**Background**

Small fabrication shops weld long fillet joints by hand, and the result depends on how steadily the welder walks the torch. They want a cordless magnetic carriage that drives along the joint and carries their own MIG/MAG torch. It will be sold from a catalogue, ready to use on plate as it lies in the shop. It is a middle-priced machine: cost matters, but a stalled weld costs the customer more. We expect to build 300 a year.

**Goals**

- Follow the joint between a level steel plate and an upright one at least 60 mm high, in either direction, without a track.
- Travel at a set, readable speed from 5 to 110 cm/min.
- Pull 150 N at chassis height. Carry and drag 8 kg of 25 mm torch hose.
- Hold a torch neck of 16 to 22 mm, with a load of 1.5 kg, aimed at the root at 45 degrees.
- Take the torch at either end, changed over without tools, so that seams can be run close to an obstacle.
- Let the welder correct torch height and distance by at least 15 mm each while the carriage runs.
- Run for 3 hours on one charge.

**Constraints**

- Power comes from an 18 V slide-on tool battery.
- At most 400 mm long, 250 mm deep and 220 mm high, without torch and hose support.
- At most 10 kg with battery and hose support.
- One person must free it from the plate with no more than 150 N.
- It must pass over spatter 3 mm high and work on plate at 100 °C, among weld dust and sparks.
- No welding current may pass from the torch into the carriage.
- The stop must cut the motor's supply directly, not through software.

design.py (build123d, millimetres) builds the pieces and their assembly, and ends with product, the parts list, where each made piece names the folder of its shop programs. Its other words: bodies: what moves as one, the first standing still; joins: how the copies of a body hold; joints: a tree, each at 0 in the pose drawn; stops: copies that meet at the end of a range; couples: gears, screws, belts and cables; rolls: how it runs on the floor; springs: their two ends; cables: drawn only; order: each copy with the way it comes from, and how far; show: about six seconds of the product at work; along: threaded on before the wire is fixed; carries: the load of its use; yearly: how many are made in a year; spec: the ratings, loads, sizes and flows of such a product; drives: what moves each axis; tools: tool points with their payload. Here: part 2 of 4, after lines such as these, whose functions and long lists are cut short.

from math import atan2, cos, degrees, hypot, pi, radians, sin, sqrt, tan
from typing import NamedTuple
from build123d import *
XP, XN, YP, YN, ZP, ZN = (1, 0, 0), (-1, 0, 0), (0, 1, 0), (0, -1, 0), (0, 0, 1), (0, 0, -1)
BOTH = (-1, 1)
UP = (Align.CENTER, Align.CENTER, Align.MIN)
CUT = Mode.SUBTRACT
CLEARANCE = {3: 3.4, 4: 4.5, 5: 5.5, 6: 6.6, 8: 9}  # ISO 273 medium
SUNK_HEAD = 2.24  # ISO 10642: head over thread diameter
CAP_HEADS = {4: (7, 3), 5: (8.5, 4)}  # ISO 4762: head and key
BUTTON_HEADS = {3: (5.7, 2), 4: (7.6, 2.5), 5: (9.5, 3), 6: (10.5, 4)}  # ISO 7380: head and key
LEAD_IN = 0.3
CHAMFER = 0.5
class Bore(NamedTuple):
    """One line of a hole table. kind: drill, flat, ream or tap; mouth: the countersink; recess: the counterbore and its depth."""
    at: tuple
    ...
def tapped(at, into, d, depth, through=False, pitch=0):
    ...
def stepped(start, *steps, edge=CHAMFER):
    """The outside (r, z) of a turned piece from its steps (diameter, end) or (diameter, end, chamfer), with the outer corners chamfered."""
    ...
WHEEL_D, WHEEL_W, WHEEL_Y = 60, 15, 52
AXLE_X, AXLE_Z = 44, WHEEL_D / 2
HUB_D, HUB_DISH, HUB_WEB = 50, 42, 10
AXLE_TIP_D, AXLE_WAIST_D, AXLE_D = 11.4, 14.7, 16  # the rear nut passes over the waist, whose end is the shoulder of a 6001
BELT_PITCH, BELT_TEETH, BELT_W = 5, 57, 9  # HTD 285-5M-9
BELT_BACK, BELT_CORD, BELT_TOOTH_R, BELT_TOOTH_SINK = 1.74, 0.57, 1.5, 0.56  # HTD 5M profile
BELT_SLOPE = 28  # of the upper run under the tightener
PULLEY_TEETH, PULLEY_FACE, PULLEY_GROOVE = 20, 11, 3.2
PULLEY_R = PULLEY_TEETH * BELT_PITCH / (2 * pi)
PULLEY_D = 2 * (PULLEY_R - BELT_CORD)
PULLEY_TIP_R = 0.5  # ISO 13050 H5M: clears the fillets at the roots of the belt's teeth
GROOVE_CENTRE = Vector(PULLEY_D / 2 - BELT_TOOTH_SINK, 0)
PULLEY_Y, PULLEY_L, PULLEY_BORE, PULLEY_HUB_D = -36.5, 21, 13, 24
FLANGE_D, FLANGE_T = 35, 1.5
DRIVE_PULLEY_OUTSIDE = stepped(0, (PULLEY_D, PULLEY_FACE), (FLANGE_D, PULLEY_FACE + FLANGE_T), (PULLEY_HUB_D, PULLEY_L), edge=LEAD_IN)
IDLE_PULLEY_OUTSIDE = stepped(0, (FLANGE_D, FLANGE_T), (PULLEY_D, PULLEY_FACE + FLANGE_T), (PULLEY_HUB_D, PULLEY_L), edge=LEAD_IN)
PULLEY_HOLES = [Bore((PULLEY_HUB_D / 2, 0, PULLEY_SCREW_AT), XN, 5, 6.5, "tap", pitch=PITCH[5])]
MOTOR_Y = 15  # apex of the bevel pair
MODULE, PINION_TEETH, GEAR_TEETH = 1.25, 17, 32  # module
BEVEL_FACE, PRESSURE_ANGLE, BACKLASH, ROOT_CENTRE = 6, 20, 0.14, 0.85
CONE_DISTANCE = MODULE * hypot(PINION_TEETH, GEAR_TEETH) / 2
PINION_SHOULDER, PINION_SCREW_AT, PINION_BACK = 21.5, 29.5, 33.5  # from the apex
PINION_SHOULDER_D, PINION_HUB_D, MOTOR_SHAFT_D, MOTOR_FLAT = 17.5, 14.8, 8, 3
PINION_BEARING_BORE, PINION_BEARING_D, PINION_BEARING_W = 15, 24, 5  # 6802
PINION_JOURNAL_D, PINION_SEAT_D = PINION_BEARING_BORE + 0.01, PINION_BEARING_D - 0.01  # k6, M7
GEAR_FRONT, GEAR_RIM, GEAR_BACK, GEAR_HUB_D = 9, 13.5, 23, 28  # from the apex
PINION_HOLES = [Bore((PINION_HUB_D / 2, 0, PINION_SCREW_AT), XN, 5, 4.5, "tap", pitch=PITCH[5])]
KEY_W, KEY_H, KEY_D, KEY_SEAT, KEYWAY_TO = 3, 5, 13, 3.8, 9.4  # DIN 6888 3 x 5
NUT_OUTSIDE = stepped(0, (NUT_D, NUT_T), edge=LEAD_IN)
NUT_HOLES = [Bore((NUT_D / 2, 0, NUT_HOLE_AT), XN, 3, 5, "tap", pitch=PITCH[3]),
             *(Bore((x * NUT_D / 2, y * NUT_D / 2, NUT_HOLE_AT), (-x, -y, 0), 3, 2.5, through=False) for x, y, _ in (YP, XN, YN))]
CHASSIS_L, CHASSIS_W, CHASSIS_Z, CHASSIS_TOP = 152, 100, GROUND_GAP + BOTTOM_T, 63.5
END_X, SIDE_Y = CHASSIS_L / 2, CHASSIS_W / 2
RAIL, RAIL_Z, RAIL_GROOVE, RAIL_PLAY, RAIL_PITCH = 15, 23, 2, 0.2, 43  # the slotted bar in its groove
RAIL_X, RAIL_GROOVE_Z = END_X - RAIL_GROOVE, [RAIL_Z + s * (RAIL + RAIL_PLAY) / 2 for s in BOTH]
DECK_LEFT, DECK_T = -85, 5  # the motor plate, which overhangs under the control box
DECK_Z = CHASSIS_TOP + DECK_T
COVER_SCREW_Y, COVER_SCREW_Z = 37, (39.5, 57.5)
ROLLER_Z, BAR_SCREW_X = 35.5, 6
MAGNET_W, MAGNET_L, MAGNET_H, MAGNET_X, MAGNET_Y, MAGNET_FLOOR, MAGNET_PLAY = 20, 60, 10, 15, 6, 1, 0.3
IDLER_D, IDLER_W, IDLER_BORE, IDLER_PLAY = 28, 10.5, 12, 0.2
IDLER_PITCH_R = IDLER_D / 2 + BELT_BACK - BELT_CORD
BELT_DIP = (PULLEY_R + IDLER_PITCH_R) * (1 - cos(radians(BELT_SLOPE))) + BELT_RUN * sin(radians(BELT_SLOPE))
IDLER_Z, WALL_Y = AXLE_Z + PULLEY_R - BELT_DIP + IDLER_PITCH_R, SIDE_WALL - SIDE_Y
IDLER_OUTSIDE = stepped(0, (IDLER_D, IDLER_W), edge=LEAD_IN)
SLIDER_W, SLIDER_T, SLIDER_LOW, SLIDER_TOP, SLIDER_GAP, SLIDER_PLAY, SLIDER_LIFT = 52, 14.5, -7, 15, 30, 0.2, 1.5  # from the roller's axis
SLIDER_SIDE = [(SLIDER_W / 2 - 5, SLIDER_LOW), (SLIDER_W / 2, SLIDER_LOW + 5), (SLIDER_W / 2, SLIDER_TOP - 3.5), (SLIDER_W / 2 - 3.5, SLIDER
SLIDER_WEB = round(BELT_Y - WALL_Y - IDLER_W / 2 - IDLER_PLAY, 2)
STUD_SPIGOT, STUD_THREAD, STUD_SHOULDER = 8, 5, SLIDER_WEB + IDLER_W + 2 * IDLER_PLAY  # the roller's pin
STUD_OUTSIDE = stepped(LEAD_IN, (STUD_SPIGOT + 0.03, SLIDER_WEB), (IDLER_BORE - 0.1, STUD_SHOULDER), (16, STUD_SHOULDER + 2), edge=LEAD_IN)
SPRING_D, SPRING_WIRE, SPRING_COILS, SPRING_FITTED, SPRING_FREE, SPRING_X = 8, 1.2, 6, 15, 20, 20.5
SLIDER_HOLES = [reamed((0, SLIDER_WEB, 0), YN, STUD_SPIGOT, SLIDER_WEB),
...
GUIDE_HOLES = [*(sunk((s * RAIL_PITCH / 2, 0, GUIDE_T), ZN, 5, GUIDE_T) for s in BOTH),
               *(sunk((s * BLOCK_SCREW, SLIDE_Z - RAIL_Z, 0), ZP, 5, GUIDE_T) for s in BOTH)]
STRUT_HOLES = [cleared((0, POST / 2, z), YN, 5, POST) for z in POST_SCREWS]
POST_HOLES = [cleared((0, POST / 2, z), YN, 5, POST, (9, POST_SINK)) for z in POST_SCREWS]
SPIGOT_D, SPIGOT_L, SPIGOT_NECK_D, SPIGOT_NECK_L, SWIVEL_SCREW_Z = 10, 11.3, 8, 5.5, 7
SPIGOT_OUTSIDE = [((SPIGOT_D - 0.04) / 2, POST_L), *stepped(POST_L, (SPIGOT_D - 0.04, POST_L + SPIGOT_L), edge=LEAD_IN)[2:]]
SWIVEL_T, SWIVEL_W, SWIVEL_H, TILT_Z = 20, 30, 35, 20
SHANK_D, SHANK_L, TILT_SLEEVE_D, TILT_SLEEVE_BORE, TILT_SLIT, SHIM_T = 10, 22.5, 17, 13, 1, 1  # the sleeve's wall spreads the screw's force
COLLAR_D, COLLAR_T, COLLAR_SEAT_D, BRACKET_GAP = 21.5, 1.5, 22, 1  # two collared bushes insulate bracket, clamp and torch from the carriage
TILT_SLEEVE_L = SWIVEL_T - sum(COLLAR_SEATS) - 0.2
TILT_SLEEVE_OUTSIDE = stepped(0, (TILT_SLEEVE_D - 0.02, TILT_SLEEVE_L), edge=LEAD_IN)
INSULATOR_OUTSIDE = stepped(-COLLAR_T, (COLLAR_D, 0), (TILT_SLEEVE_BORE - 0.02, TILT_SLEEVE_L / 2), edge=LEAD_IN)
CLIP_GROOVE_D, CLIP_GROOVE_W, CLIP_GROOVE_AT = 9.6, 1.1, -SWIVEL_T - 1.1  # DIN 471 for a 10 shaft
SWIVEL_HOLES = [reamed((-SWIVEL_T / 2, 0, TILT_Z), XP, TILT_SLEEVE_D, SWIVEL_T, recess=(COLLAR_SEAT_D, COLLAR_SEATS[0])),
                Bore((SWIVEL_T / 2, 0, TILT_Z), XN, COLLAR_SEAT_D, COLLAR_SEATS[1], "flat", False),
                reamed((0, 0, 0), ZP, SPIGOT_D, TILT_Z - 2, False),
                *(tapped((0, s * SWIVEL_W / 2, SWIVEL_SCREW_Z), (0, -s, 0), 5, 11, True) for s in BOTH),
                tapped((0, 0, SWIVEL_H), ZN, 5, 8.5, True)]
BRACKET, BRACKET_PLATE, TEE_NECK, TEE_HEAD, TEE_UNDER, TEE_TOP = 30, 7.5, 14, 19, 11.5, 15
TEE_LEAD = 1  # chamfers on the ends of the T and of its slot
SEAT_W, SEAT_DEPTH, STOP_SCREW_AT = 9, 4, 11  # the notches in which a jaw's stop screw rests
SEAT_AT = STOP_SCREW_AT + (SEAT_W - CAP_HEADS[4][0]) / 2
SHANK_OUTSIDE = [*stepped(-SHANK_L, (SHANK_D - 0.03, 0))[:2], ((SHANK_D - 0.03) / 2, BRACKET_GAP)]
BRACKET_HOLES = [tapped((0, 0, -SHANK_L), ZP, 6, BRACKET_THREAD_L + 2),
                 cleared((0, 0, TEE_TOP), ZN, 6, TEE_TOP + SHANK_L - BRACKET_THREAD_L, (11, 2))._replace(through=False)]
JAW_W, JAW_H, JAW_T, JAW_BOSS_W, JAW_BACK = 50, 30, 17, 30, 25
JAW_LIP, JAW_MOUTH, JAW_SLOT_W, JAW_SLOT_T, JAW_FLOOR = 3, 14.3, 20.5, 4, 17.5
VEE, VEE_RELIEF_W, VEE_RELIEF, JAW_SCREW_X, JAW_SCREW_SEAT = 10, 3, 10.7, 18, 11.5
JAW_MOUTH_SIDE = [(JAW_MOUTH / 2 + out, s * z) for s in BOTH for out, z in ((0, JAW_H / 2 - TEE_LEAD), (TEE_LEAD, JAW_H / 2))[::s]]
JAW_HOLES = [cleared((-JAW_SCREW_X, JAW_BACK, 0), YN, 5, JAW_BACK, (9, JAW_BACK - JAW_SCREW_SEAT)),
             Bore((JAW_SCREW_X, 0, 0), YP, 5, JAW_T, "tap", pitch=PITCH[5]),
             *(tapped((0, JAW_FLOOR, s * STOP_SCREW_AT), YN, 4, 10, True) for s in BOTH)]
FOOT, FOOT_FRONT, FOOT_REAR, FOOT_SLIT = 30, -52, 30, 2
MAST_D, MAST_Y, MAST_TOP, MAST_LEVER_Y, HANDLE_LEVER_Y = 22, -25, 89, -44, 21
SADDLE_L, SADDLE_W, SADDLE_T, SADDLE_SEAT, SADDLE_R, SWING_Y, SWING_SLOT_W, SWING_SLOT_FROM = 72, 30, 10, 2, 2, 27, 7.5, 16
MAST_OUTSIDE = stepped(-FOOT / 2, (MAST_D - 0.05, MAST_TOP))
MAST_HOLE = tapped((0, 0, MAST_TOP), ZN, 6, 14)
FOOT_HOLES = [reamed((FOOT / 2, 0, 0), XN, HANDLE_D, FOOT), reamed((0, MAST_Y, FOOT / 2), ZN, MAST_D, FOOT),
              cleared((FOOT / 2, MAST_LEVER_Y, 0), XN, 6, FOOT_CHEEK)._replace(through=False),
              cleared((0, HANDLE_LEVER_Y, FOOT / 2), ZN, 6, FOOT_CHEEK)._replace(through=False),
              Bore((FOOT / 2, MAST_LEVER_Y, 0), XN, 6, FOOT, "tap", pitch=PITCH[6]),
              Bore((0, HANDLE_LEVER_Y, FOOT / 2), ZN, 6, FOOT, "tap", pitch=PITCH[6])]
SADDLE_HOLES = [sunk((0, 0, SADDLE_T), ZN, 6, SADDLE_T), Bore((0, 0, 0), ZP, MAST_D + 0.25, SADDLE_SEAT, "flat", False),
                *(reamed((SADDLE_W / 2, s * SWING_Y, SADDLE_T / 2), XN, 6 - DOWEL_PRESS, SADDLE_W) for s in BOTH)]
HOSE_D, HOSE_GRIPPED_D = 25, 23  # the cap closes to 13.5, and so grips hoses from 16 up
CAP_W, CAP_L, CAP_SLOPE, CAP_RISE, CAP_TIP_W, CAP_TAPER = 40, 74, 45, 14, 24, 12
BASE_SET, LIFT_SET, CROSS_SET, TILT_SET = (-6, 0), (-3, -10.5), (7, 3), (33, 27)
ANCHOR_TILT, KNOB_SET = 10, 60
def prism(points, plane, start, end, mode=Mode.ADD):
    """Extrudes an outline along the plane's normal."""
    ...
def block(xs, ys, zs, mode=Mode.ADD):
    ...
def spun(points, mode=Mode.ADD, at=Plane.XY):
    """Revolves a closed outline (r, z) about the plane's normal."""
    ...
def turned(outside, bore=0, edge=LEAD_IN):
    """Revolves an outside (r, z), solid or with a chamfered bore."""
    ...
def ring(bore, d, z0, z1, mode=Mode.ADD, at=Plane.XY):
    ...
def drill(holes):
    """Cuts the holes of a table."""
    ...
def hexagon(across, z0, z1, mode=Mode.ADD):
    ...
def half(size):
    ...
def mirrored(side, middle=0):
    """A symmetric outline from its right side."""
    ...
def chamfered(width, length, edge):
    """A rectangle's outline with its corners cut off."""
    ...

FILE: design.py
def make_tyre():
    with BuildPart() as p:
        spun([(HUB_D / 2, 0), (WHEEL_D / 2, 0, CHAMFER), (WHEEL_D / 2, WHEEL_W, CHAMFER), (HUB_D / 2, WHEEL_W)])
    return p.part


def cone_angle(teeth):
    return atan2(teeth, PINION_TEETH + GEAR_TEETH - teeth)


def on_cone(teeth, height, share=1):
    """(r, z) from the apex of a point so high over the pitch cone at the heel, at that share of the cone distance."""
    a = cone_angle(teeth)
    return share * (CONE_DISTANCE * sin(a) + height * cos(a)), share * (CONE_DISTANCE * cos(a) - height * sin(a))


def gap_side(teeth):
    """One side of a tooth gap on the back cone, as (height over the pitch cone, across): the flank from its tip, and half of the root."""
    virtual = MODULE * teeth / 2 / cos(cone_angle(teeth))
    turn, pressure = (pi * MODULE + BACKLASH) / 4 / virtual, radians(PRESSURE_ANGLE)
    base, flank = virtual * cos(pressure), virtual * sin(pressure)
    centre = Vector(base * cos(turn + pressure) - virtual, base * sin(turn + pressure))
    low, top = Vector(-ROOT_CENTRE, 0), 1.05 * MODULE
    root = (centre - low).length - flank
    foot = low + (centre - low).normalized() * root
    tip = Vector(top, centre.Y - sqrt(flank ** 2 - (top - centre.X) ** 2))
    with BuildLine(mode=Mode.PRIVATE):
        arcs = RadiusArc(tip, foot, flank), RadiusArc(foot, (-ROOT_CENTRE - root, 0), -root)
    return [arc.edge() for arc in arcs]


def heel_plane(teeth):
    r, z = on_cone(teeth, 0)
    return Plane((r, 0, z), x_dir=(z, 0, -r), z_dir=(r, 0, z))


def bevel_teeth(teeth):
    """Cuts straight gaps with full round roots, which run to the apex at the origin."""
    flank, root = gap_side(teeth)
    tip, waist, foot = flank @ 0, flank @ 0.5, flank @ 1
    with BuildSketch(heel_plane(teeth), mode=Mode.PRIVATE) as gap:
        with BuildLine():
            for s in BOTH:
                ThreePointArc(*((v.X, s * v.Y) for v in (foot, waist, tip)))
            ThreePointArc(foot, root @ 1, (foot.X, -foot.Y))
            Line(tip, (tip.X, -tip.Y))
        make_face()
    ends = [scale(gap.sketch.face(), share, about=(0, 0, 0), mode=Mode.PRIVATE).face() for share in (0.6, 1.02)]
    cutter = loft(ends, ruled=True, mode=Mode.PRIVATE)
    with PolarLocations(0, teeth):
        add(cutter, mode=CUT)


def on_back_cone(teeth, share, r=None, z=None):
    """Where the cone square to the teeth at that share of the cone distance has the given r or z."""
    a, reach = cone_angle(teeth), share * CONE_DISTANCE
    return (r, (reach - r * sin(a)) / cos(a)) if z is None else ((reach - z * cos(a)) / sin(a), z)


TOE = 1 - BEVEL_FACE / CONE_DISTANCE
PINION_HUB = [(PINION_SHOULDER_D, PINION_SHOULDER), (PINION_JOURNAL_D, PINION_SHOULDER + PINION_BEARING_W), (PINION_HUB_D, PINION_BACK)]
PINION_TEETH_OUTSIDE = [on_cone(PINION_TEETH, MODULE, TOE), on_cone(PINION_TEETH, MODULE), on_back_cone(PINION_TEETH, 1, r=PINION_SHOULDER_D / 2)]
PINION_OUTSIDE = [*PINION_TEETH_OUTSIDE, *stepped(0, *PINION_HUB, edge=LEAD_IN)[2:]]
GEAR_OUTSIDE = [on_back_cone(GEAR_TEETH, TOE, z=GEAR_FRONT), on_cone(GEAR_TEETH, MODULE, TOE), on_cone(GEAR_TEETH, MODULE),
                on_back_cone(GEAR_TEETH, 1, z=GEAR_RIM), (GEAR_HUB_D / 2 + 1, GEAR_RIM), (GEAR_HUB_D / 2, GEAR_RIM + 1), *stepped(0, (GEAR_HUB_D, GEAR_BACK))[2:]]


def make_bevel_pinion():
    """Case-hardened, like the gear: the flanks see 935 MPa at the rated torque and 1120 at the peak, and bear 1450."""
    with BuildPart() as p:
        turned(PINION_OUTSIDE, MOTOR_SHAFT_D)
        bevel_teeth(PINION_TEETH)
        drill(PINION_HOLES)
    return p.part


def make_bevel_gear():
    with BuildPart() as p:
        turned(GEAR_OUTSIDE, AXLE_D)
        bevel_teeth(GEAR_TEETH)
        block((0, KEYWAY_TO), half(KEY_W), (GEAR_FRONT, GEAR_BACK), CUT)
    return p.part


def make_adjusting_nut():
    with BuildPart() as p:
        turned(NUT_OUTSIDE, AXLE_D, 0)
        drill(NUT_HOLES)
    return p.part


def groove_side(off=0):
    """The round between a pulley's groove and its rim: its centre, and its ends at the groove and at the rim, so far off the metal."""
    inset, apart, middle = PULLEY_D / 2 - PULLEY_TIP_R, PULLEY_GROOVE / 2 + PULLEY_TIP_R, GROOVE_CENTRE.X
    x = (middle ** 2 + inset ** 2 - apart ** 2) / (2 * middle)
    centre = Vector(x, sqrt(inset ** 2 - x ** 2))
    return centre, *(centre + toward.normalized() * (PULLEY_TIP_R + off) for toward in (GROOVE_CENTRE - centre, centre))


def pulley(outside, teeth_from):
    _, waist, crest = groove_side()
    with BuildPart() as p:
        turned(outside, PULLEY_BORE)
        with BuildSketch(mode=Mode.PRIVATE) as groove:
            with BuildLine():
                ThreePointArc(waist, (GROOVE_CENTRE.X - PULLEY_GROOVE / 2, 0), (waist.X, -waist.Y))
                for s in BOTH:
                    RadiusArc((waist.X, s * waist.Y), (crest.X, s * crest.Y), -s * PULLEY_TIP_R)
                Polyline(crest, (PULLEY_R, crest.Y), (PULLEY_R, -crest.Y), (crest.X, -crest.Y))
            make_face()
        with BuildSketch(Plane.XY.offset(teeth_from)):
            with PolarLocations(0, PULLEY_TEETH):
                add(groove.sketch)
        extrude(amount=PULLEY_FACE, mode=CUT)
        drill(PULLEY_HOLES)
    return p.part


def make_drive_pulley():
    return pulley(DRIVE_PULLEY_OUTSIDE, 0)


def make_idle_pulley():
    """Its flange guides the belt's other edge."""
    return pulley(IDLE_PULLEY_OUTSIDE, FLANGE_T)


def make_tightener():
    """A web that carries the roller's pin, and two ears over the belt for the springs."""
    with BuildPart() as p:
        prism(mirrored(SLIDER_SIDE), Plane.XZ, -SLIDER_T, 0)
        block(half(SLIDER_W), (SLIDER_WEB, SLIDER_T), (SLIDER_LOW, 0), CUT)
        block(half(SLIDER_GAP), (SLIDER_WEB, SLIDER_T), (0, SLIDER_TOP), CUT)
        drill(SLIDER_HOLES)
    return p.part


def make_tightener_pin():
    with BuildPart() as p:
        turned(STUD_OUTSIDE, STUD_THREAD)
    return p.part


def make_tightener_roller():
    with BuildPart() as p:
        turned(IDLER_OUTSIDE, IDLER_BORE)
    return p.part


def make_tightener_plate():
    x, roof = SLIDER_W / 2 + SLIDER_PLAY, KEEPER_ROOF - KEEPER_Z
    with BuildPart() as p:
        block(half(KEEPER_L), (0, SLIDER_T), (0, KEEPER_TOP - KEEPER_Z))
        prism(mirrored([(x, 0), (x, roof, KEEPER_R)]), Plane.XZ, -SLIDER_T, 0, CUT)
        drill(KEEPER_HOLES)
    return p.part


def make_tightener_spring():
    with BuildPart() as p:
        ring(SPRING_D - 2 * SPRING_WIRE, SPRING_D, 0, SPRING_FITTED)
    return p.part


# ================================================================ covers
def angle_section(u0, u1, v0, v1):
    """A bent angle whose outer corner lies at (u1, v1), with legs to u0 and v0."""
    u, v = u1 + (SHEET if u0 > u1 else -SHEET), v1 + (SHEET if v0 > v1 else -SHEET)
    return [(u0, v1), (u1, v1, BEND_OUT), (u1, v0), (u, v0), (u, v, BEND_R), (u0, v)]


def wheel_cover(cover, holes=()):
    """Its wall lies toward +y."""
    with BuildPart() as p:
        for s in BOTH:
            prism(angle_section(0, s * (COVER_X + SHEET), cover.tip, cover.wall), Plane.XY, COVER_HEM, CHASSIS_TOP)
        prism(cover.side, Plane.YZ, -CHASSIS_L, CHASSIS_L, Mode.INTERSECT)
        prism(angle_section(cover.roof, cover.wall, AXLE_Z, cover.top), Plane.YZ, *half(COVER_ROOF_L))
        drill(Bore((s * COVER_X, COVER_SCREW_Y, z), (s, 0, 0), COVER_HOLE, SHEET) for s in BOTH for z in COVER_SCREW_Z)
        drill(Bore((x, cover.wall, z), YN, d, SHEET) for x, z, d in holes)
    return p.part


def make_front_cover():
    return wheel_cover(FRONT_COVER)


def make_rear_cover():
    return wheel_cover(REAR_COVER, REAR_COVER_HOLES)


def make_hose_lug():
    """A strap ties the torch hose to its eye, so that a snag pulls low on the chassis. At the motor's 288 N it sees 200 MPa."""
    with BuildPart() as p:
        prism(HOSE_LUG_SIDE, Plane.XY, 0, HOSE_LUG_T)
        drill(HOSE_LUG_HOLES)
    return p.part


def make_battery_cover():
    shoulder, edge = SHIELD_TOP - BEND_OUT, SHIELD_SIDE_X - BEND_OUT
    with BuildPart() as p:
        prism(angle_section(SHIELD_X, SHIELD_SIDE_X, -SHIELD_FOOT_Y, SHIELD_Y), Plane.XY, SHIELD_HEM, shoulder)
        prism([(-SHIELD_FOOT_Y, DECK_Z + BEND_OUT), *SHIELD_SIDE, (SHIELD_Y, shoulder), (SHIELD_Y, SHIELD_HEM), *SHIELD_NOTCH,
               (SHIELD_FOOT_Y, DECK_Z + BEND_OUT)], Plane.YZ, 0, SHIELD_SIDE_X, Mode.INTERSECT)
        prism(angle_section(SHIELD_FOOT_X, SHIELD_SIDE_X, DECK_Z + 2 * BEND_OUT, DECK_Z), Plane.XZ, -SHIELD_FOOT_Y, SHIELD_FOOT_Y)
        prism(angle_section(SHIELD_Y / 2, SHIELD_Y, SHIELD_HEM, SHIELD_TOP), Plane.YZ, SHIELD_X, edge)
        prism([(SHIELD_X, 0, SHIELD_CORNER), (edge, 0, SHIELD_CORNER), (edge, SHIELD_Y / 2), (SHIELD_X, SHIELD_Y / 2)], Plane.XY, SHIELD_TOP - SHEET, SHIELD_TOP)
        drill(SHIELD_HOLES)
    return p.part


# ================================================================ roller holder
def make_holder_bar():
    with BuildPart() as p:
        Box(BAR_W, BAR_H, BAR_T, align=UP)
        drill(BAR_HOLES)
    return p.part


def make_roller_holder():
    face = Plane.XZ.offset(-HOLDER_W)
    with BuildPart() as p:
        block(half(HOLDER_L), (0, HOLDER_W), half(HOLDER_H))
        block(half(BACKING_SEAT), (0, BACKING_T), half(HOLDER_H), CUT)
        with BuildSketch(face):
            with GridLocations(2 * ROLLER_X, 0, 2, 1):
                SlotOverall(ROLLER_SLOT_L, ROLLER_SLOT_H)
        extrude(amount=ROLLER_SLOT_DEPTH, mode=CUT)
        with BuildSketch(face):
            with GridLocations(0, HOLDER_H, 1, 2):
                SlotCenterToCenter(HOLDER_H - 2 * HOLDER_SCREW_Z, HOLDER_NOTCH_W, rotation=90)
        extrude(amount=HOLDER_NOTCH_DEPTH, mode=CUT)
        drill(HOLDER_HOLES)
    return p.part


def make_magnet_plate():
    with BuildPart() as p:
        Box(BACKING_L, HOLDER_H, BACKING_T, align=UP)
        drill(BACKING_HOLES)
    return p.part


def make_guide_roller():
    with BuildPart() as p:
        turned(stepped(-ROLLER_T / 2, (ROLLER_D, ROLLER_T / 2), edge=0), ROLLER_BORE)
        fillet(p.edges().filter_by(GeomType.CIRCLE).group_by(SortBy.RADIUS)[-1], ROLLER_CROWN)
    return p.part


# ================================================================ control box
def box_hollow():
    """The profile's inside, with gussets for the corner screws and a rib for the handle's."""
    inside, rib = BOX / 2 - BOX_WALL, BOX / 2 - BOX_RIB_T
    short = inside - BOX_GUSSET
    side = [(rib, BOX_RIB_W / 2), (inside, BOX_RIB_W / 2), (inside, short), (short, inside), (-short, inside), (-inside, short)]
    return [(x, s * y, BOX_FILLET) for s in (1, -1) for x, y in side[::s]]


def make_box_body():
    with BuildPart() as p:
        with BuildSketch():
            RectangleRounded(BOX, BOX, BOX_R)
        extrude(amount=BOX_H)
        prism(box_hollow(), Plane.XY, 0, BOX_H, CUT)
        with BuildSketch(Plane.XZ.offset(BOX / 2)):
            with Locations((0, PANEL_Z - DECK_Z)):
                RectangleRounded(WINDOW_W, WINDOW_H, WINDOW_R)
        extrude(amount=-3 * BOX_WALL, mode=CUT)
        drill(BOX_HOLES)
    return p.part


def make_lid():
    with BuildPart() as p:
        with BuildSketch():
            RectangleRounded(BOX, BOX, BOX_R)
            with Locations(*LID_SCREWS):
                Circle(CLEARANCE[5] / 2, mode=CUT)
        extrude(amount=SHEET)
        drill(LID_HOLES)
    return p.part


def make_rating_plate():
    with BuildPart() as p:
        with BuildSketch():
            RectangleRounded(TAG_L, TAG_W, TAG_R)
            with Locations(*RIVETS):
                Circle(1.15, mode=CUT)
        extrude(amount=TAG_T)
    return p.part


def panel_face():
    with BuildSketch(mode=Mode.PRIVATE) as face:
        RectangleRounded(PANEL_W, PANEL_H, PANEL_R)
        with Locations(*PANEL_SCREWS):
            Circle(CLEARANCE[3] / 2, mode=CUT)
        with Locations((0, DISPLAY_AT)):
            Rectangle(*DISPLAY_WINDOW, mode=CUT)
        for height, bush in ((KNOB_AT, POT_BUSH), (TOGGLE_AT, TOGGLE_BUSH)):
            with Locations((0, height)):
                Circle(bush / 2 + 0.15, mode=CUT)
    return face.sketch


def make_panel_plate():
    with BuildPart() as p:
        with BuildSketch():
            add(panel_face())
            with Locations((0, DISPLAY_AT)):
                RectangleRounded(LENS_W + LENS_PLAY, LENS_H + LENS_PLAY, LENS_R, mode=CUT)
            with Locations((0, KNOB_AT)):
                Rectangle(POT_TAB + PEG_PLAY, POT_TAB_AT + (POT_TAB + PEG_PLAY) / 2, align=UP[1:], mode=CUT)
            with Locations((TOGGLE_PEG_AT, TOGGLE_AT)):
                Circle((TOGGLE_PEG + PEG_PLAY) / 2, mode=CUT)
        extrude(amount=PANEL_T)
        drill(PANEL_HOLES)
    return p.part


def make_display_lens():
    with BuildPart() as p:
        with BuildSketch():
            RectangleRounded(LENS_W, LENS_H, LENS_R)
        extrude(amount=LENS_T)
    return p.part


def make_overlay():
    with BuildPart() as p:
        extrude(panel_face(), OVERLAY_T)
        with BuildSketch(Plane((0, KNOB_AT, OVERLAY_T))):  # the speed dial
            with PolarLocations((TICK_FROM + TICK_TO) / 2, TICKS, 90 - TICK_STEP * (TICKS - 1) / 2, TICK_STEP * TICKS):
                Rectangle(TICK_TO - TICK_FROM, TICK_W)
        extrude(amount=-TICK_DEPTH, mode=CUT)
    return p.part


def make_control_board():
    with BuildPart() as p:
        with BuildSketch():
            RectangleRounded(BOARD_W, BOARD_H, BOARD_R)
            with Locations(*BOARD_SCREWS):
                Circle(1.6, mode=CUT)
            with Locations((0, KNOB_AT - BOARD_AT)):
                Circle(BOARD_POT_HOLE / 2, mode=CUT)
        extrude(amount=BOARD_T)
    return p.part


def make_handle():
    with BuildPart() as p:
        turned(HANDLE_OUTSIDE)
    return p.part


def make_handle_flange():
    low, right = Vector(-HANDLE_Y, LUG_SCREW_Z[1] - HANDLE_Z), LUG_R - HANDLE_Y
    lean = degrees(atan2(LUG_NOSE_R - LUG_R, sqrt(low.length ** 2 - (LUG_NOSE_R - LUG_R) ** 2)))
    out = low.normalized().rotate(Axis.Z, lean - 90)  # square to the sloping edge
    with BuildPart() as p:
        with BuildSketch():
            with BuildLine():
                FilletPolyline((0, LUG_NOSE_R), (right, LUG_NOSE_R), (right, low.Y), radius=LUG_R)
                ThreePointArc((right, low.Y), low - Vector(0, LUG_R), low + out * LUG_R)
                Line(low + out * LUG_R, out * LUG_NOSE_R)
                ThreePointArc(out * LUG_NOSE_R, (-LUG_NOSE_R, 0), (0, LUG_NOSE_R))
            make_face()
        extrude(amount=LUG_T, dir=ZP)
        drill(LUG_HOLES)
    return p.part


def bowed(width, front, rear, bow, rear_bow, radius):
    """The plan of the pack or its socket: straight sides and bowed ends."""
    x = width / 2
    with BuildSketch(mode=Mode.PRIVATE) as plan:
        with BuildLine():
            ThreePointArc((-x, front + bow), (0, front), (x, front + bow))
            Line((x, front + bow), (x, rear - rear_bow))
            if rear_bow:
                ThreePointArc((x, rear - rear_bow), (0, rear), (-x, rear - rear_bow))
            else:
                Line((x, rear), (-x, rear))
            Line((-x, rear - rear_bow), (-x, front + bow))
        make_face()
        fillet(plan.vertices(), radius)
    return plan.sketch

def make_battery_socket():
    with BuildPart() as p:
        extrude(bowed(SOCKET_W, SOCKET_FRONT, SOCKET_REAR, SOCKET_BOW, 0, SOCKET_R), SOCKET_H, dir=ZP)
        block(half(CHANNEL_W), (SOCKET_FRONT, TERMINAL_Y), (CHANNEL_FLOOR, SOCKET_H), CUT)
        x = CHANNEL_W / 2
        prism([(-x, TERMINAL_Y), (x, TERMINAL_Y), (x, CHANNEL_END, SOCKET_FILLET), (-x, CHANNEL_END, SOCKET_FILLET)], Plane.XY, TERMINAL_TOP, SOCKET_H, CUT)
        for s in BOTH:
            inner, under, notch = s * TERMINAL_W / 2, s * UNDERCUT_W / 2, s * NOTCH_W / 2
            prism([(inner, TERMINAL_Y), (s * x, TERMINAL_Y), (s * x, CHANNEL_END, SOCKET_FILLET), (inner, CHANNEL_END, SOCKET_FILLET)],
                  Plane.XY, CHANNEL_FLOOR, SOCKET_H, CUT)  # way of the pack's rail
            prism([(inner, SOCKET_FRONT), (under, SOCKET_FRONT), (under, UNDERCUT_END, UNDERCUT_R), (inner, UNDERCUT_END)],
                  Plane.XY, CHANNEL_FLOOR, CHANNEL_FLOOR + UNDERCUT_H, CUT)
            prism([(0, NOTCH_Y - NOTCH_L / 2), (notch, NOTCH_Y - NOTCH_L / 2, NOTCH_R), (notch, NOTCH_Y + NOTCH_L / 2, NOTCH_R), (0, NOTCH_Y + NOTCH_L / 2)],
                  Plane.XY, CHANNEL_FLOOR, SOCKET_H, CUT)  # takes the pack's latch
            with BuildSketch(Plane((s * CODING_X, TERMINAL_Y, CODING_FLOOR))):
                SlotOverall(2 * (CODING_END - TERMINAL_Y), CODING_W, rotation=90)
            extrude(amount=SOCKET_H, mode=CUT)
            with BuildSketch(Plane((s * BLADE_X, BLADE_Y, 0))):
                SlotCenterToCenter(BLADE_L, BLADE_SLOT, rotation=90)
            extrude(amount=CHANNEL_FLOOR, mode=CUT)
        with BuildSketch(Plane((0, TERMINAL_Y + SLIT_DEPTH - SLIT_R, SLIT_Z))):
            SlotOverall(SLIT_L, 2 * SLIT_R)
        extrude(amount=SLIT_H, mode=CUT)
        with BuildSketch(Plane((0, BLADE_Y, 0))):
            RectangleRounded(TERMINAL_BOARD_W + 2 * TERMINAL_BOARD_PLAY, TERMINAL_BOARD_L + 2 * TERMINAL_BOARD_PLAY, BOARD_R + TERMINAL_BOARD_PLAY)
        extrude(amount=TERMINAL_BOARD_SEAT, mode=CUT)
        for x, end, floor in ((NOTCH_W / 2, STEP_Y, STEP_FLOOR), (SCOOP_W / 2, SCOOP_Y, SCOOP_FLOOR)):
            prism([(-x, SOCKET_FRONT), (x, SOCKET_FRONT), (x, end, SOCKET_FILLET), (-x, end, SOCKET_FILLET)], Plane.XY, floor, SOCKET_H, CUT)
        prism([(REBATE_X, REBATE_Y, REBATE_R), (SOCKET_W, REBATE_Y), (SOCKET_W, SOCKET_REAR), (REBATE_X, SOCKET_REAR)], Plane.XY, 0, REBATE_H, CUT)
        drill(SOCKET_HOLES)
    return p.part


def make_terminal_board():
    """Carries the two blades, the fuse and the header of the battery lead."""
    with BuildPart() as p:
        with BuildSketch():
            RectangleRounded(TERMINAL_BOARD_W, TERMINAL_BOARD_L, BOARD_R)
            with Locations(*TERMINAL_SCREWS):
                Circle(1.6, mode=CUT)
            with GridLocations(2 * BLADE_X, 2 * LEG_Y, 2, 2):
                Circle(LEG_HOLE / 2, mode=CUT)
        extrude(amount=BOARD_T)
    return p.part


def make_battery_blade():  # the two power terminals; those for the pack's signals are left out
    with BuildPart() as p:
        prism(mirrored(BLADE_SIDE), Plane.XY, 0, BLADE_T)
    return p.part


# ================================================================ cross slides
def make_slotted_bar():
    with BuildPart() as p:
        with BuildSketch():
            Rectangle(RAIL_L, RAIL)
            with GridLocations(RAIL_PITCH, 0, 2, 1):
                SlotOverall(RAIL_SLOT_L, RAIL_SLOT_W, mode=CUT)
        extrude(amount=RAIL)
        drill(RAIL_HOLES)
        block((RAIL_L / 2 - RAIL_STEP_L, RAIL_L / 2), half(RAIL), (0, RAIL_STEP_H), CUT)
        block((-RAIL_L / 2, RAIL_RELIEF_L - RAIL_L / 2), half(RAIL), (0, RAIL_RELIEF_H), CUT)
    return p.part


def make_guide_plate():
    with BuildPart() as p:
        with BuildSketch() as face:
            with Locations((0, (GUIDE_H - RAIL) / 2)):
                Rectangle(GUIDE_W, GUIDE_H)
            chamfer(face.vertices(), GUIDE_CORNER)
            SlotOverall(RAIL_SLOT_L, RAIL_SLOT_W, mode=CUT)
        extrude(amount=GUIDE_T)
        drill(GUIDE_HOLES)
    return p.part


def slide_frame(holes):
    with BuildPart() as p:
        Box(FRAME_L, FRAME_W, FRAME_T, align=UP)
        with BuildSketch():
            Rectangle(POCKET_L, POCKET_W - 2 * DOGBONE_R)
            with GridLocations(0, POCKET_W - 2 * DOGBONE_R, 1, 2):
                SlotCenterToCenter(2 * DOGBONE_X, 2 * DOGBONE_R)
        extrude(amount=POCKET_DEPTH, mode=CUT)
        drill(holes)
    return p.part


def make_vertical_frame():
    return slide_frame(LIFT_FRAME_HOLES)


def make_horizontal_frame():
    return slide_frame(CROSS_FRAME_HOLES)


def make_feed_block():
    with BuildPart() as p:
        Box(BLOCK_L, BLOCK_W, BLOCK_T, align=UP)
        chamfer(p.edges().filter_by(Axis.Z), CHAMFER)
        drill(BLOCK_HOLES)
    return p.part


def make_feed_screw():
    with BuildPart() as p:
        turned(FEED_OUTSIDE)
    return p.part


def make_spring_seat():
    with BuildPart() as p:
        turned(SPRING_SEAT_OUTSIDE, SPRING_SEAT_BORE)
    return p.part


def make_feed_sleeve():
    """Its spigot is knurled: the slide's load pulls on this press fit."""
    with BuildPart() as p:
        turned(SLEEVE_OUTSIDE, STEM_D)
    return p.part


def make_handwheel():
    """Knurled outside; an M6 nut in its cup locks it on the feed screw."""
    with BuildPart() as p:
        turned(HANDWHEEL_OUTSIDE, STEM_D)
        with Locations((0, 0, HANDWHEEL_L)):
            CounterSinkHole(HANDWHEEL_CUP / 2, HANDWHEEL_CUP / 2 + CHAMFER, HANDWHEEL_L - HANDWHEEL_WEB, 90)
    return p.part


def make_distance_bar():
    with BuildPart() as p:
        Box(POST, POST, STRUT_L, align=UP)
        drill(STRUT_HOLES)
    return p.part


def make_post():
    neck = POST_L + SWIVEL_SCREW_Z
    with BuildPart() as p:
        Box(POST, POST, POST_L, align=UP)
        turned(SPIGOT_OUTSIDE)
        ring(SPIGOT_NECK_D, POST, neck - SPIGOT_NECK_L / 2, neck + SPIGOT_NECK_L / 2, CUT)
        drill(POST_HOLES)
    return p.part


def make_swivel_block():
    with BuildPart() as p:
        Box(SWIVEL_T, SWIVEL_W, SWIVEL_H, align=UP)
        drill(SWIVEL_HOLES)
    return p.part


def make_tilt_sleeve():
    with BuildPart() as p:
        turned(TILT_SLEEVE_OUTSIDE, TILT_SLEEVE_BORE)
        block((0, TILT_SLEEVE_D), half(TILT_SLIT), (0, TILT_SLEEVE_L), CUT)
    return p.part


def make_insulating_bush():
    with BuildPart() as p:
        turned(INSULATOR_OUTSIDE, SHANK_D)
    return p.part


def make_torch_bracket():
    end, back = BRACKET / 2, BRACKET / 2 - TEE_LEAD
    with BuildPart() as p:
        block(half(BRACKET), half(BRACKET), (BRACKET_GAP, BRACKET_PLATE))
        prism(chamfered(TEE_NECK, BRACKET, TEE_LEAD), Plane.XY, BRACKET_PLATE, TEE_UNDER)
        prism(chamfered(TEE_HEAD, BRACKET, TEE_LEAD), Plane.XY, TEE_UNDER, TEE_TOP)
        for s in BOTH:
            for z, rise in ((TEE_UNDER, TEE_LEAD), (TEE_TOP, -TEE_LEAD)):
                prism([(s * back, z), (s * end, z), (s * end, z + rise)], Plane.YZ, *half(TEE_HEAD), CUT)
        turned(SHANK_OUTSIDE)
        ring(CLIP_GROOVE_D, BRACKET, CLIP_GROOVE_AT, CLIP_GROOVE_AT + CLIP_GROOVE_W, CUT)
        with BuildSketch(Plane.XY.offset(TEE_TOP)):
            with GridLocations(0, BRACKET, 1, 2):
                SlotCenterToCenter(BRACKET - 2 * SEAT_AT, SEAT_W, rotation=90)
        extrude(amount=-SEAT_DEPTH, mode=CUT)
        drill(BRACKET_HOLES)
    return p.part


def make_clamp_jaw():
    lip = JAW_BACK - JAW_LIP
    side = [(VEE, 0), (JAW_W / 2, 0), (JAW_W / 2, JAW_T), (JAW_BOSS_W / 2, JAW_T), (JAW_BOSS_W / 2, JAW_BACK), (JAW_MOUTH / 2, JAW_BACK), (JAW_MOUTH / 2, JAW_FLOOR)]
    with BuildPart() as p:
        with BuildSketch():
            Polygon((0, VEE), *((s * x, y) for s in (1, -1) for x, y in side[::s]), align=None)
            SlotOverall(2 * VEE_RELIEF, VEE_RELIEF_W, rotation=90, mode=CUT)
            with Locations((0, lip - JAW_SLOT_T / 2)):
                Rectangle(JAW_SLOT_W, JAW_SLOT_T, mode=CUT)
        extrude(amount=JAW_H / 2, both=True)
        prism(mirrored(JAW_MOUTH_SIDE), Plane.XZ, -JAW_BACK, -JAW_FLOOR, CUT)
        drill(JAW_HOLES)
    return p.part


# ================================================================ cable anchor
def make_anchor_foot():
    with BuildPart() as p:
        block(half(FOOT), (FOOT_FRONT, FOOT_REAR), half(FOOT))
        drill(FOOT_HOLES)
        block(half(FOOT_SLIT), (FOOT_FRONT, MAST_Y), half(FOOT), CUT)
        block(half(FOOT), (0, FOOT_REAR), half(FOOT_SLIT), CUT)
    return p.part


def make_anchor_post():
    with BuildPart() as p:
        turned(MAST_OUTSIDE)
        drill([MAST_HOLE])
    return p.part


def make_anchor_saddle():
    with BuildPart() as p:
        with BuildSketch():
            RectangleRounded(SADDLE_W, SADDLE_L, SADDLE_R)
            with GridLocations(0, SADDLE_L, 1, 2):
                SlotOverall(SADDLE_L - 2 * SWING_SLOT_FROM, SWING_SLOT_W, rotation=90, mode=CUT)
        extrude(amount=SADDLE_T)
        drill(SADDLE_HOLES)
    return p.part


def make_anchor_cap():
    """A bent roof with two ears; the front ear is slotted, so that its bolt swings clear."""
    slope = radians(CAP_SLOPE)
    knee, tip = CAP_RISE / tan(slope), CAP_L / 2
    upper = knee + SHEET * tan(slope / 2)
    with BuildPart() as p:
        prism([(-tip, 0), (-knee, 0, BEND_OUT), (0, CAP_RISE, BEND_R), (knee, 0, BEND_OUT), (tip, 0), (tip, SHEET), (upper, SHEET, BEND_R),
               (0, CAP_RISE + SHEET / cos(slope), BEND_OUT), (-upper, SHEET, BEND_R), (-tip, SHEET)], Plane.YZ, *half(CAP_W))
        for a in BOTH:
            for b in BOTH:
                prism([(a * CAP_TIP_W / 2, b * tip), (a * CAP_W / 2, b * tip), (a * CAP_W / 2, b * (tip - CAP_TAPER))], Plane.XY, 0, SHEET, CUT)
        with BuildSketch():
            with Locations((0, SWING_Y)):
                Circle(CLEARANCE[6] / 2)
            with Locations((0, -tip)):
                SlotCenterToCenter(2 * (tip - SWING_Y), CLEARANCE[6], rotation=90)
        extrude(amount=SHEET, mode=CUT)
    return p.part


# ================================================================ standard parts
def screw(d, length, head, key, top):
    """A shank with a head of outline (r, z) and a hexagon socket."""
    with BuildPart() as p:
        spun([(0, -length), (0.38 * d, -length), (d / 2, 0.12 * d - length), *head, (0, top)])
        hexagon(key, top - 0.45 * d, top, CUT)
    return p.part


def make_cap_screw(d, length):
    r, key = CAP_HEADS[d][0] / 2, CAP_HEADS[d][1]
    return screw(d, length, [(d / 2, 0), (r, 0), (r, 0.9 * d), (r - 0.1 * d, d)], key, d)


def make_sunk_screw(d, length):
    r = SUNK_HEAD * d / 2
    return screw(d, length, [(d / 2, d / 2 - r), (r, 0)], BUTTON_HEADS[d][1], 0)


def make_set_screw(d, length):
    return screw(d, length, [(d / 2, 0)], d / 2, 0)


def make_button_screw(d, length):
    r, key, top = BUTTON_HEADS[d][0] / 2, BUTTON_HEADS[d][1], 0.55 * d
    with BuildPart() as p:
        with BuildSketch(Plane.XZ):
            with BuildLine():
                Polyline((0.42 * d, top), (0, top), (0, -length), (0.38 * d, -length), (d / 2, 0.12 * d - length), (d / 2, 0), (r, 0), (r, 0.08 * d))
                RadiusArc((r, 0.08 * d), (0.42 * d, top), -1.1 * d)
            make_face()
        revolve()
        hexagon(key, 0.2 * d, top, CUT)
    return p.part


def make_dog_screw():
    with BuildPart() as p:
        turned([(1.75, -12), (1.75, -9.5), (2.5, -8.8), (2.5, 0)])
        hexagon(2.5, -3, 0, CUT)
    return p.part


def make_washer(bore, d, t):
    with BuildPart() as p:
        ring(bore, d, 0, t)
    return p.part


def make_nut(d, across, t):
    with BuildPart() as p:
        turned(stepped(0, (1.2 * across, t), edge=min(0.1 * across, t / 3)), d, 0)
        hexagon(across, 0, t, Mode.INTERSECT)
    return p.part


def make_dowel(d, length):
    with BuildPart() as p:
        turned(stepped(0, (d, length), edge=d / 10))
    return p.part


def make_disc_spring(bore, d, height, t=0.6):
    with BuildPart() as p:
        spun([(d / 2, 0), (d / 2, t), (bore / 2, height), (bore / 2, height - t)])
    return p.part


def make_circlip(bore, d, t, eye_r, eye_d):
    """An open ring with an eye for the pliers at each end."""
    with BuildPart() as p:
        with BuildSketch():
            Circle(d / 2)
            Circle(bore / 2, mode=CUT)
            with PolarLocations(eye_r, 2, -20, 80):
                Circle(eye_d / 2)
                Circle(eye_d / 5, mode=CUT)
            Polygon((0, 0), (d, -d / 5), (d, d / 5), align=None, mode=CUT)
        extrude(amount=t)
    return p.part


def make_key():
    with BuildPart() as p:
        Cylinder(KEY_D / 2, KEY_W, rotation=(90, 0, 0))
        block((KEY_H - KEY_D / 2, KEY_D), half(KEY_D), half(KEY_D), CUT)
    return p.part


def make_drive_rivet():
    with BuildPart() as p:
        spun([(0, -6), (0.8, -6), (1, -5.5), (1, 0), (1.9, 0), (1.9, 1.3, 1.2), (0, 1.3)])
    return p.part


def make_thumb_screw():
    with BuildPart() as p:
        turned(stepped(-40, (6, 0), (12, 10), (24, 15)))
    return p.part


def make_knurled_nut():
    with BuildPart() as p:
        turned(stepped(0, (12, 10), (24, 15)), 6, 0)
    return p.part


def make_eye_bolt():
    with BuildPart() as p:
        turned(stepped(0, (6, 50)))
        Cylinder(7, 7, rotation=(0, 90, 0))
        Cylinder(3.03, 7, rotation=(0, 90, 0), mode=CUT)
    return p.part


def make_clamp_lever():
    with BuildPart() as p:
        spun([(0, -25), (2.4, -25), (3, -24.4), (3, 0), (5, 0), (5, 4), (6, 4), (7, 22, 2), (3, 22), (3, 24, 1), (0, 24)])
        for x, z, w, h in ((0, 16, 11, 9), (20, 19, 8, 6), (40, 21, 9, 7)):
            with BuildSketch(Plane.YZ.offset(x)):
                with Locations((0, z)):
                    RectangleRounded(w, h, 2.5)
        loft()
    return p.part


def make_base_magnet():
    with BuildPart() as p:
        Box(MAGNET_W, MAGNET_L, MAGNET_H, align=UP)
    return p.part


def belt_line(out):
    """The belt's course, so far outside its cords, from the bottom of the drive pulley."""
    a, r, idler = radians(BELT_SLOPE), PULLEY_R + out, IDLER_PITCH_R - out
    low = r - BELT_DIP
    (x1, z1), (x2, z2) = (AXLE_X - r * sin(a), r * cos(a)), (idler * sin(a), low + idler * (1 - cos(a)))
    return Wire([Edge.make_line((-AXLE_X, -r), (AXLE_X, -r)), Edge.make_three_point_arc((AXLE_X, -r), (AXLE_X + r, 0), (x1, z1)),
                 Edge.make_line((x1, z1), (x2, z2)), Edge.make_three_point_arc((x2, z2), (0, low), (-x2, z2)),
                 Edge.make_line((-x2, z2), (-x1, z1)), Edge.make_three_point_arc((-x1, z1), (-AXLE_X - r, 0), (-AXLE_X, -r))])


def make_belt():
    cords = belt_line(0)
    teeth = [cords @ (k / BELT_TEETH) + (cords % (k / BELT_TEETH)).rotate(Axis.Z, 90) * (BELT_CORD + BELT_TOOTH_SINK) for k in range(BELT_TEETH)]
    with BuildPart() as p:
        with BuildSketch():
            add(Face(belt_line(BELT_BACK - BELT_CORD)))
            add(Face(belt_line(-BELT_CORD)), mode=CUT)
            with Locations(*teeth):
                Circle(BELT_TOOTH_R)
        extrude(amount=BELT_W / 2, both=True)
    return p.part


def make_gearmotor():
    with BuildPart() as p:
        turned(stepped(-MOTOR_PILOT_L, (MOTOR_PILOT_D - 0.04, 0), (GEARBOX_D, GEARBOX_L), (MOTOR_D, MOTOR_END), (ENCODER_D, ENCODER_END)))
        ring(0, MOTOR_SHAFT_D + 0.04, -MOTOR_PILOT_L, 14, CUT)
        drill(tapped((x, y, 0), ZP, 4, 9) for x, y in MOTOR_SCREWS)
        for s in BOTH:  # brush terminals
            block((s * MOTOR_TAB_X - 1.4, s * MOTOR_TAB_X + 1.4), (-MOTOR_LEAD_R, 0), (MOTOR_TAB_Z - 0.4, MOTOR_TAB_Z + 0.4))
        block(half(12), (-MOTOR_LEAD_R, 0), (ENCODER_PLUG_Z - 2.5, ENCODER_PLUG_Z + 2.5))
    return p.part


def make_gearmotor_shaft():
    with BuildPart() as p:
        turned(stepped(-MOTOR_SHAFT_L, (MOTOR_SHAFT_D - 0.02, 14)))
        block((MOTOR_FLAT, MOTOR_SHAFT_D), half(MOTOR_SHAFT_D), (-MOTOR_SHAFT_L, -MOTOR_PILOT_L - 2), CUT)
    return p.part


def make_wire_clamp():
    with BuildPart() as p:
        with BuildSketch(Plane.YZ):
            with Locations((8, 3)):
                Circle(3)
            with Locations((2, WIRE_CLAMP_T / 2)):
                Rectangle(12, WIRE_CLAMP_T)
            with Locations((8, 3)):
                Circle(2.1, mode=CUT)
        extrude(amount=4.5, both=True)
        Hole(2.15)
    return p.part


def make_grommet():
    r = GROMMET_HOLE / 2
    with BuildPart() as p:
        spun([(r - 2, -1.5, 1), (r + 1.5, -1.5, 1), (r + 1.5, 0), (r, 0), (r, DECK_T), (r + 0.8, DECK_T), (r - 0.5, DECK_T + 2), (r - 2, DECK_T + 2, 1)])
    return p.part


def make_digit():
    """A seven-segment digit with its point."""
    with BuildPart() as p:
        Box(DIGIT_W - 0.1, DIGIT_H, DIGIT_T, align=UP)
        with BuildSketch(Plane.XY.offset(DIGIT_T)):
            with Locations(*((k * 0.6, k * 4.5) for k in (-1, 0, 1))):
                SlotOverall(3.8, 1.1)
            with Locations(*((a * 2.4 + b * 0.3, b * 2.25) for a in BOTH for b in BOTH)):
                SlotOverall(3.7, 1.1, rotation=82)
            with Locations((3.7, -4.6)):
                Circle(0.55)
        extrude(amount=0.3)
    return p.part


def make_header(ways):
    """JST XH, top entry, with the slot that keys its plug."""
    span = XH_PITCH * (ways - 1)
    with BuildPart() as p:
        block(half(span + 4.9), (-3.4, 2.35), (0, 7))
        block(half(span + 3.3), (-2.6, 1.55), (2, 7), CUT)
        block(half(span), (0, 2.35), (3, 7), CUT)
    return p.part


def make_plug(ways):
    span = XH_PITCH * (ways - 1)
    with BuildPart() as p:
        block(half(span + 3.34), (-2.62, 1.57), (2, XH_TOP))
        block(half(span - 0.2), (0, 2.2), (3.5, XH_TOP))
        block(half(span + 4.8), (-2.6, 1.55), (XH_TOP - 1, XH_TOP))
    return p.part


def make_potentiometer():
    with BuildPart() as p:
        turned(stepped(3 - POT_DEPTH, (13, 0), (POT_BUSH, 6.5), edge=LEAD_IN))
        ring(0, 6.05, -4, 6.5, CUT)
        with Locations((0, POT_TAB_AT)):
            Box(POT_TAB, POT_TAB, PEG_H, align=UP)
        with Locations(*((k * XH_PITCH, 0, -POT_DEPTH) for k in (-1, 0, 1))):
            Box(1.4, 0.5, 3, align=UP)
    return p.part


def make_potentiometer_shaft():
    with BuildPart() as p:
        turned(stepped(-4, (6, 16)))
    return p.part


def make_speed_knob():
    """A skirted knob with six flutes and a pointer line toward +y."""
    with BuildPart() as p:
        with BuildSketch():
            Circle(10)
            with PolarLocations(22.3, 6):
                Circle(14, mode=CUT)
        extrude(amount=14.5)
        spun([(0, 0), (11.5, 0), (11.5, 1.8), (8, 3), (0, 3)])
        spun([(0, 14.5), (10.5, 13.8), (10.5, 15), (0, 15)], CUT)
        spun([(0, 0), (6, 0), (6, 3), (3, 3), (3, 12), (0, 12)], CUT)
        block(half(0.8), (4, 10), (13.4, 15), CUT)
        drill([KNOB_SCREW])
    return p.part


def make_o_ring():
    with BuildPart() as p:
        Torus(7, 1)
    return p.part


def make_toggle_switch():
    with BuildPart() as p:
        block(half(28), half(15), (4 - TOGGLE_DEPTH, 0))
        ring(8, TOGGLE_BUSH, 0, 9)
        with Locations((TOGGLE_PEG_AT, 0)):
            Cylinder(TOGGLE_PEG / 2, PEG_H, align=UP)
        with Locations(*((k * TOGGLE_LUG, 0, -TOGGLE_DEPTH) for k in (-1, 0, 1))):
            Box(0.8, 5, 4, align=UP)
    return p.part


def make_toggle_lever():
    """The lever with its rubber sheath, about its pivot."""
    with BuildPart() as p:
        Sphere(3.97)
        spun([(0, 0), (2, 0), (2, 6.5), (4.6, 6.5), (4, 22.5, 3.8), (0, 22.5)])
    return p.part


def make_battery_contact():
    """The pack's spring fork, which grips a blade from both sides."""
    with BuildPart() as p:
        block(half(CONTACT_W), half(CONTACT_L), CONTACT_ZS)
        prism(mirrored([(BLADE_T / 2 - 0.02, -CONTACT_L / 2), (BLADE_T / 2 - 0.02, CONTACT_L / 2 - 2), (CONTACT_MOUTH / 2, CONTACT_L / 2)]),
              Plane.XY, CONTACT_ZS[0], BLADE_TOP + CHAMFER, CUT)
    return p.part


def make_battery_screw():
    """The head of a screw that holds the pack's shells together."""
    with BuildPart() as p:
        spun([(0, 0), (2.75, 0), (2.75, 2.2, 1), (0, 2.2)])
        hexagon(2.5, 0.8, 2.2, CUT)
    return p.part


def pack_body():
    """The skin that the pack's two shells share."""
    with BuildPart(mode=Mode.PRIVATE) as p:
        extrude(Plane.XY.offset(SOCKET_H) * bowed(PACK_W, PACK_FRONT, PACK_REAR, PACK_BOW, PACK_BOW, PACK_R), PACK_TOP - SOCKET_H, dir=ZP)
        fillet(p.edges().group_by(Axis.Z)[-1], PACK_EDGE)
        extrude(Plane.XY.offset(PACK_TOP) * bowed(PACK_W - 2 * PACK_RIM, PACK_FRONT + PACK_RIM, PACK_REAR - PACK_RIM, 5, 5, 2), 1, dir=ZN, mode=CUT)
        for at in PACK_SCREWS:
            ring(0, PACK_WELL_D, 0, PACK_W / 2, CUT, Plane(at, z_dir=XP))
        for s in BOTH:
            with Locations((s * PACK_W / 2, PACK_BUTTON_Y, PACK_BUTTON_Z)):
                Box(4, PACK_BUTTON, PACK_BUTTON, mode=CUT)
    return p.part


def make_battery_cup():
    with BuildPart() as p:
        add(pack_body())
        prism([*PACK_SEAM, (PACK_REAR + 1, 0), (PACK_FRONT - 1, 0)], Plane.YZ, -PACK_W, PACK_W, CUT)
        for s in BOTH:  # grip ribs
            with BuildSketch(Plane.YZ.offset(s * PACK_W / 2)):
                with Locations((-61, 59.5)):
                    Ellipse(4.2, 12)
                    Rectangle(9, 15.5, mode=Mode.INTERSECT)
                    Rectangle(1, 16, mode=CUT)
            extrude(amount=s * 0.6)
    return p.part


def make_battery_base():
    web, low, chin = CHANNEL_W / 2 - PACK_PLAY, CHANNEL_FLOOR + PACK_PLAY, NOTCH_W / 2 - PACK_PLAY
    with BuildPart() as p:
        extrude(bowed(PACK_W, PACK_FRONT, PACK_REAR, PACK_BOW, PACK_BOW, PACK_R), SOCKET_H, dir=ZP)
        side = [(chin - 7, STEP_FLOOR + 0.5), (chin, 9), (chin, SOCKET_H)]
        prism([(s * x, z) for s in (1, -1) for x, z in side[::s]], Plane.XZ, -STEP_Y, -SOCKET_FRONT, Mode.INTERSECT)
        for s in BOTH:  # clear of the step's round corners
            prism([(s * web, STEP_Y), (s * chin, STEP_Y), (s * chin, STEP_Y + web - chin)], Plane.XY, 0, SOCKET_H, CUT)
        add(pack_body())
        prism([*PACK_SEAM, (PACK_REAR + 1, PACK_TOP + 1), (PACK_FRONT - 1, PACK_TOP + 1)], Plane.YZ, -PACK_W, PACK_W, CUT)
        block((-web, web), (STEP_Y, TERMINAL_Y - PACK_PLAY), (low, SOCKET_H))
        for s in BOTH:  # rails, and the latches on their arms
            block((s * (TERMINAL_W / 2 + PACK_PLAY), s * web), (STEP_Y, UNDERCUT_END - UNDERCUT_R), (low, SOCKET_H))
            block((s * web, s * (UNDERCUT_W / 2 - PACK_PLAY)), (STEP_Y, UNDERCUT_END - UNDERCUT_R), (low, CHANNEL_FLOOR + UNDERCUT_H - PACK_PLAY))
            block([s * CODING_X + x for x in half(CODING_W - 2 * PACK_PLAY)], (TERMINAL_Y - 1, BLADE_Y), (CODING_FLOOR + PACK_PLAY, SOCKET_H))
            block([s * BLADE_X + x for x in half(CONTACT_MOUTH)], (BLADE_Y - BLADE_L / 2 - 1, UNDERCUT_END), (low, BLADE_TOP + CHAMFER), CUT)
            block([s * BLADE_X + x for x in half(CONTACT_W)], [BLADE_Y + y for y in half(CONTACT_L)], CONTACT_ZS, CUT)
            y, z = NOTCH_Y - NOTCH_L / 2 + PACK_PLAY, CHANNEL_FLOOR + UNDERCUT_H
            block((s * (web - 3), s * web), (y - 1, y + 20), (z, SOCKET_H), CUT)
            prism([(s * (web - 1.5), y), (s * (web + 1.6), y), (s * (web + 1.6), y + 2), (s * web, y + 6), (s * web, y + 20), (s * (web - 1.5), y + 20)],
                  Plane.XY, z + 0.5, SOCKET_H - 0.5)
        block(half(0.4), (PACK_FRONT, PACK_FRONT + 0.4), (SOCKET_H, PACK_TOP), CUT)  # the seam of its two halves
        for x0, x1 in GAUGE_KEY, GAUGE_LAMPS:
            add(gauge_strip(x0, x1), mode=CUT)
    return p.part


def gauge_strip(x0, x1):
    """A part of the charge gauge, let into the pack's bowed front."""
    with BuildPart(mode=Mode.PRIVATE) as p:
        plan = bowed(PACK_W, PACK_FRONT, PACK_REAR, PACK_BOW, PACK_BOW, PACK_R)
        extrude(Pos(0, -0.2) * plan, PACK_TOP, dir=ZP)
        extrude(Pos(0, 1) * plan, PACK_TOP, dir=ZP, mode=CUT)
        block((x0, x1), (SOCKET_FRONT, STEP_Y), GAUGE_Z, Mode.INTERSECT)
    return p.part


def make_battery_button():
    with BuildPart() as p:
        with BuildSketch():
            RectangleRounded(PACK_BUTTON, PACK_BUTTON, 1)
        extrude(amount=2.6)
    return p.part


def make_torch_part(outside):
    with BuildPart() as p:
        turned(outside)
    return p.part


def make_torch_hose():
    """The length of hose that lies in the anchor."""
    with BuildPart() as p:
        Cylinder(HOSE_D / 2, CAP_W, rotation=(0, 90, 0))
    return p.part


# ================================================================ places
def facing(at, z, x=None):
    """The place at a point whose z axis points that way."""
    return Plane(at, x_dir=x, z_dir=z).location


def seated(place, holes, lift=0):
    """The places of the screws in a piece's holes."""
    return [place * facing(h.at, -Vector(h.into)) * Pos(0, 0, lift - h.recess[1]) for h in holes]

class Unit:
    """The places in the slide unit at one end: k is 0 on the left and 1 on the right."""

    def __init__(self, k):
        s = BOTH[k]
        out, y = (s, 0, 0), SLIDE_Y + BASE_SET[k]
        self.k, self.name, self.out = k, ("left", "right")[k], out
        self.rail = facing((s * RAIL_X, RAIL_MIDDLE + BASE_SET[k], RAIL_Z), out, YP)
        self.guide = facing((s * (RAIL_X + RAIL), y, RAIL_Z), out, (0, s, 0))
        x, z = RAIL_X + RAIL + GUIDE_T, SLIDE_Z + LIFT_SET[k]
        self.blocks = [facing((s * x, y, SLIDE_Z), out, ZP), facing((s * (x + SLIDE_GAP + FRAME_T), y, z), out, YN)]
        self.frames = [self.blocks[0] * Pos(LIFT_SET[k], 0, SLIDE_GAP), self.blocks[1] * Pos(-CROSS_SET[k], 0, SLIDE_GAP)]
        self.feeds = [frame * facing((FRAME_L / 2, 0, PIN_Z), XP, ZP) for frame in self.frames]
        self.strut = Pos(s * (x + 2 * (SLIDE_GAP + FRAME_T) - POST / 2), y + CROSS_SET[k] + (FRAME_L + POST) / 2, z - POST_SCREWS[1])
        self.post = self.strut * Pos(0, POST, 0)
        self.swivel = self.post * facing((0, 0, POST_L), ZP, out)
        self.tilt = facing((self.swivel * Pos(SWIVEL_T / 2, 0, TILT_Z)).position, out, (0, s, 0))
        self.bracket = self.tilt * Rot(0, 0, s * TILT_SET[k])


UNITS = [Unit(0), Unit(1)]
BLOCKS, FRAMES, FEEDS = ([place for u in UNITS for place in getattr(u, kind)] for kind in ("blocks", "frames", "feeds"))
IDLE_TURN = degrees((2 * AXLE_X % BELT_PITCH - BELT_PITCH) / PULLEY_R)  # brings its grooves under the belt's teeth
AXLES = [facing((-AXLE_X, 0, AXLE_Z), YP, ZP), facing((AXLE_X, 0, AXLE_Z), YP, ZP) * Rot(0, 0, IDLE_TURN)]
STUBS = [axle * Rot(turn, 0, 0) for axle in AXLES for turn in (180, 0)]  # z runs outward along each half axle
APEX = (-AXLE_X, MOTOR_Y, AXLE_Z)
PINION = facing(APEX, ZP, YP)
MOTOR = Pos(-AXLE_X, MOTOR_Y, DECK_Z)
HOUSING = Pos(-AXLE_X, MOTOR_Y, HOUSING_Z)
NUTS = [facing((-AXLE_X, MOTOR_Y - back, AXLE_Z), away, ZN) for back, away in ((GEAR_FRONT, YP), (GEAR_BACK, YN))]
IDLER = facing((0, WALL_Y, IDLER_Z), YP, XP)
HOLDER = Pos(0, REAR_COVER.wall, ROLLER_Z)
BAR = facing((0, SIDE_Y, ROLLER_Z), YP, XP)
BACKING = HOLDER * facing((0, 0, 0), YP, XP)
HOSE_LUG = facing((COVER_X + SHEET, -COVER_SCREW_Y, COVER_SCREW_Z[0]), XP, YP)
LID = Pos(BOX_X, 0, LID_Z)
PANEL = facing((BOX_X, -BOX / 2, PANEL_Z), YN, XP)
POT, TOGGLE = PANEL * Pos(0, KNOB_AT), PANEL * Pos(0, TOGGLE_AT)
KNOB = POT * Pos(0, 0, PANEL_FACE + O_RING_GAP) * Rot(0, 0, KNOB_SET)
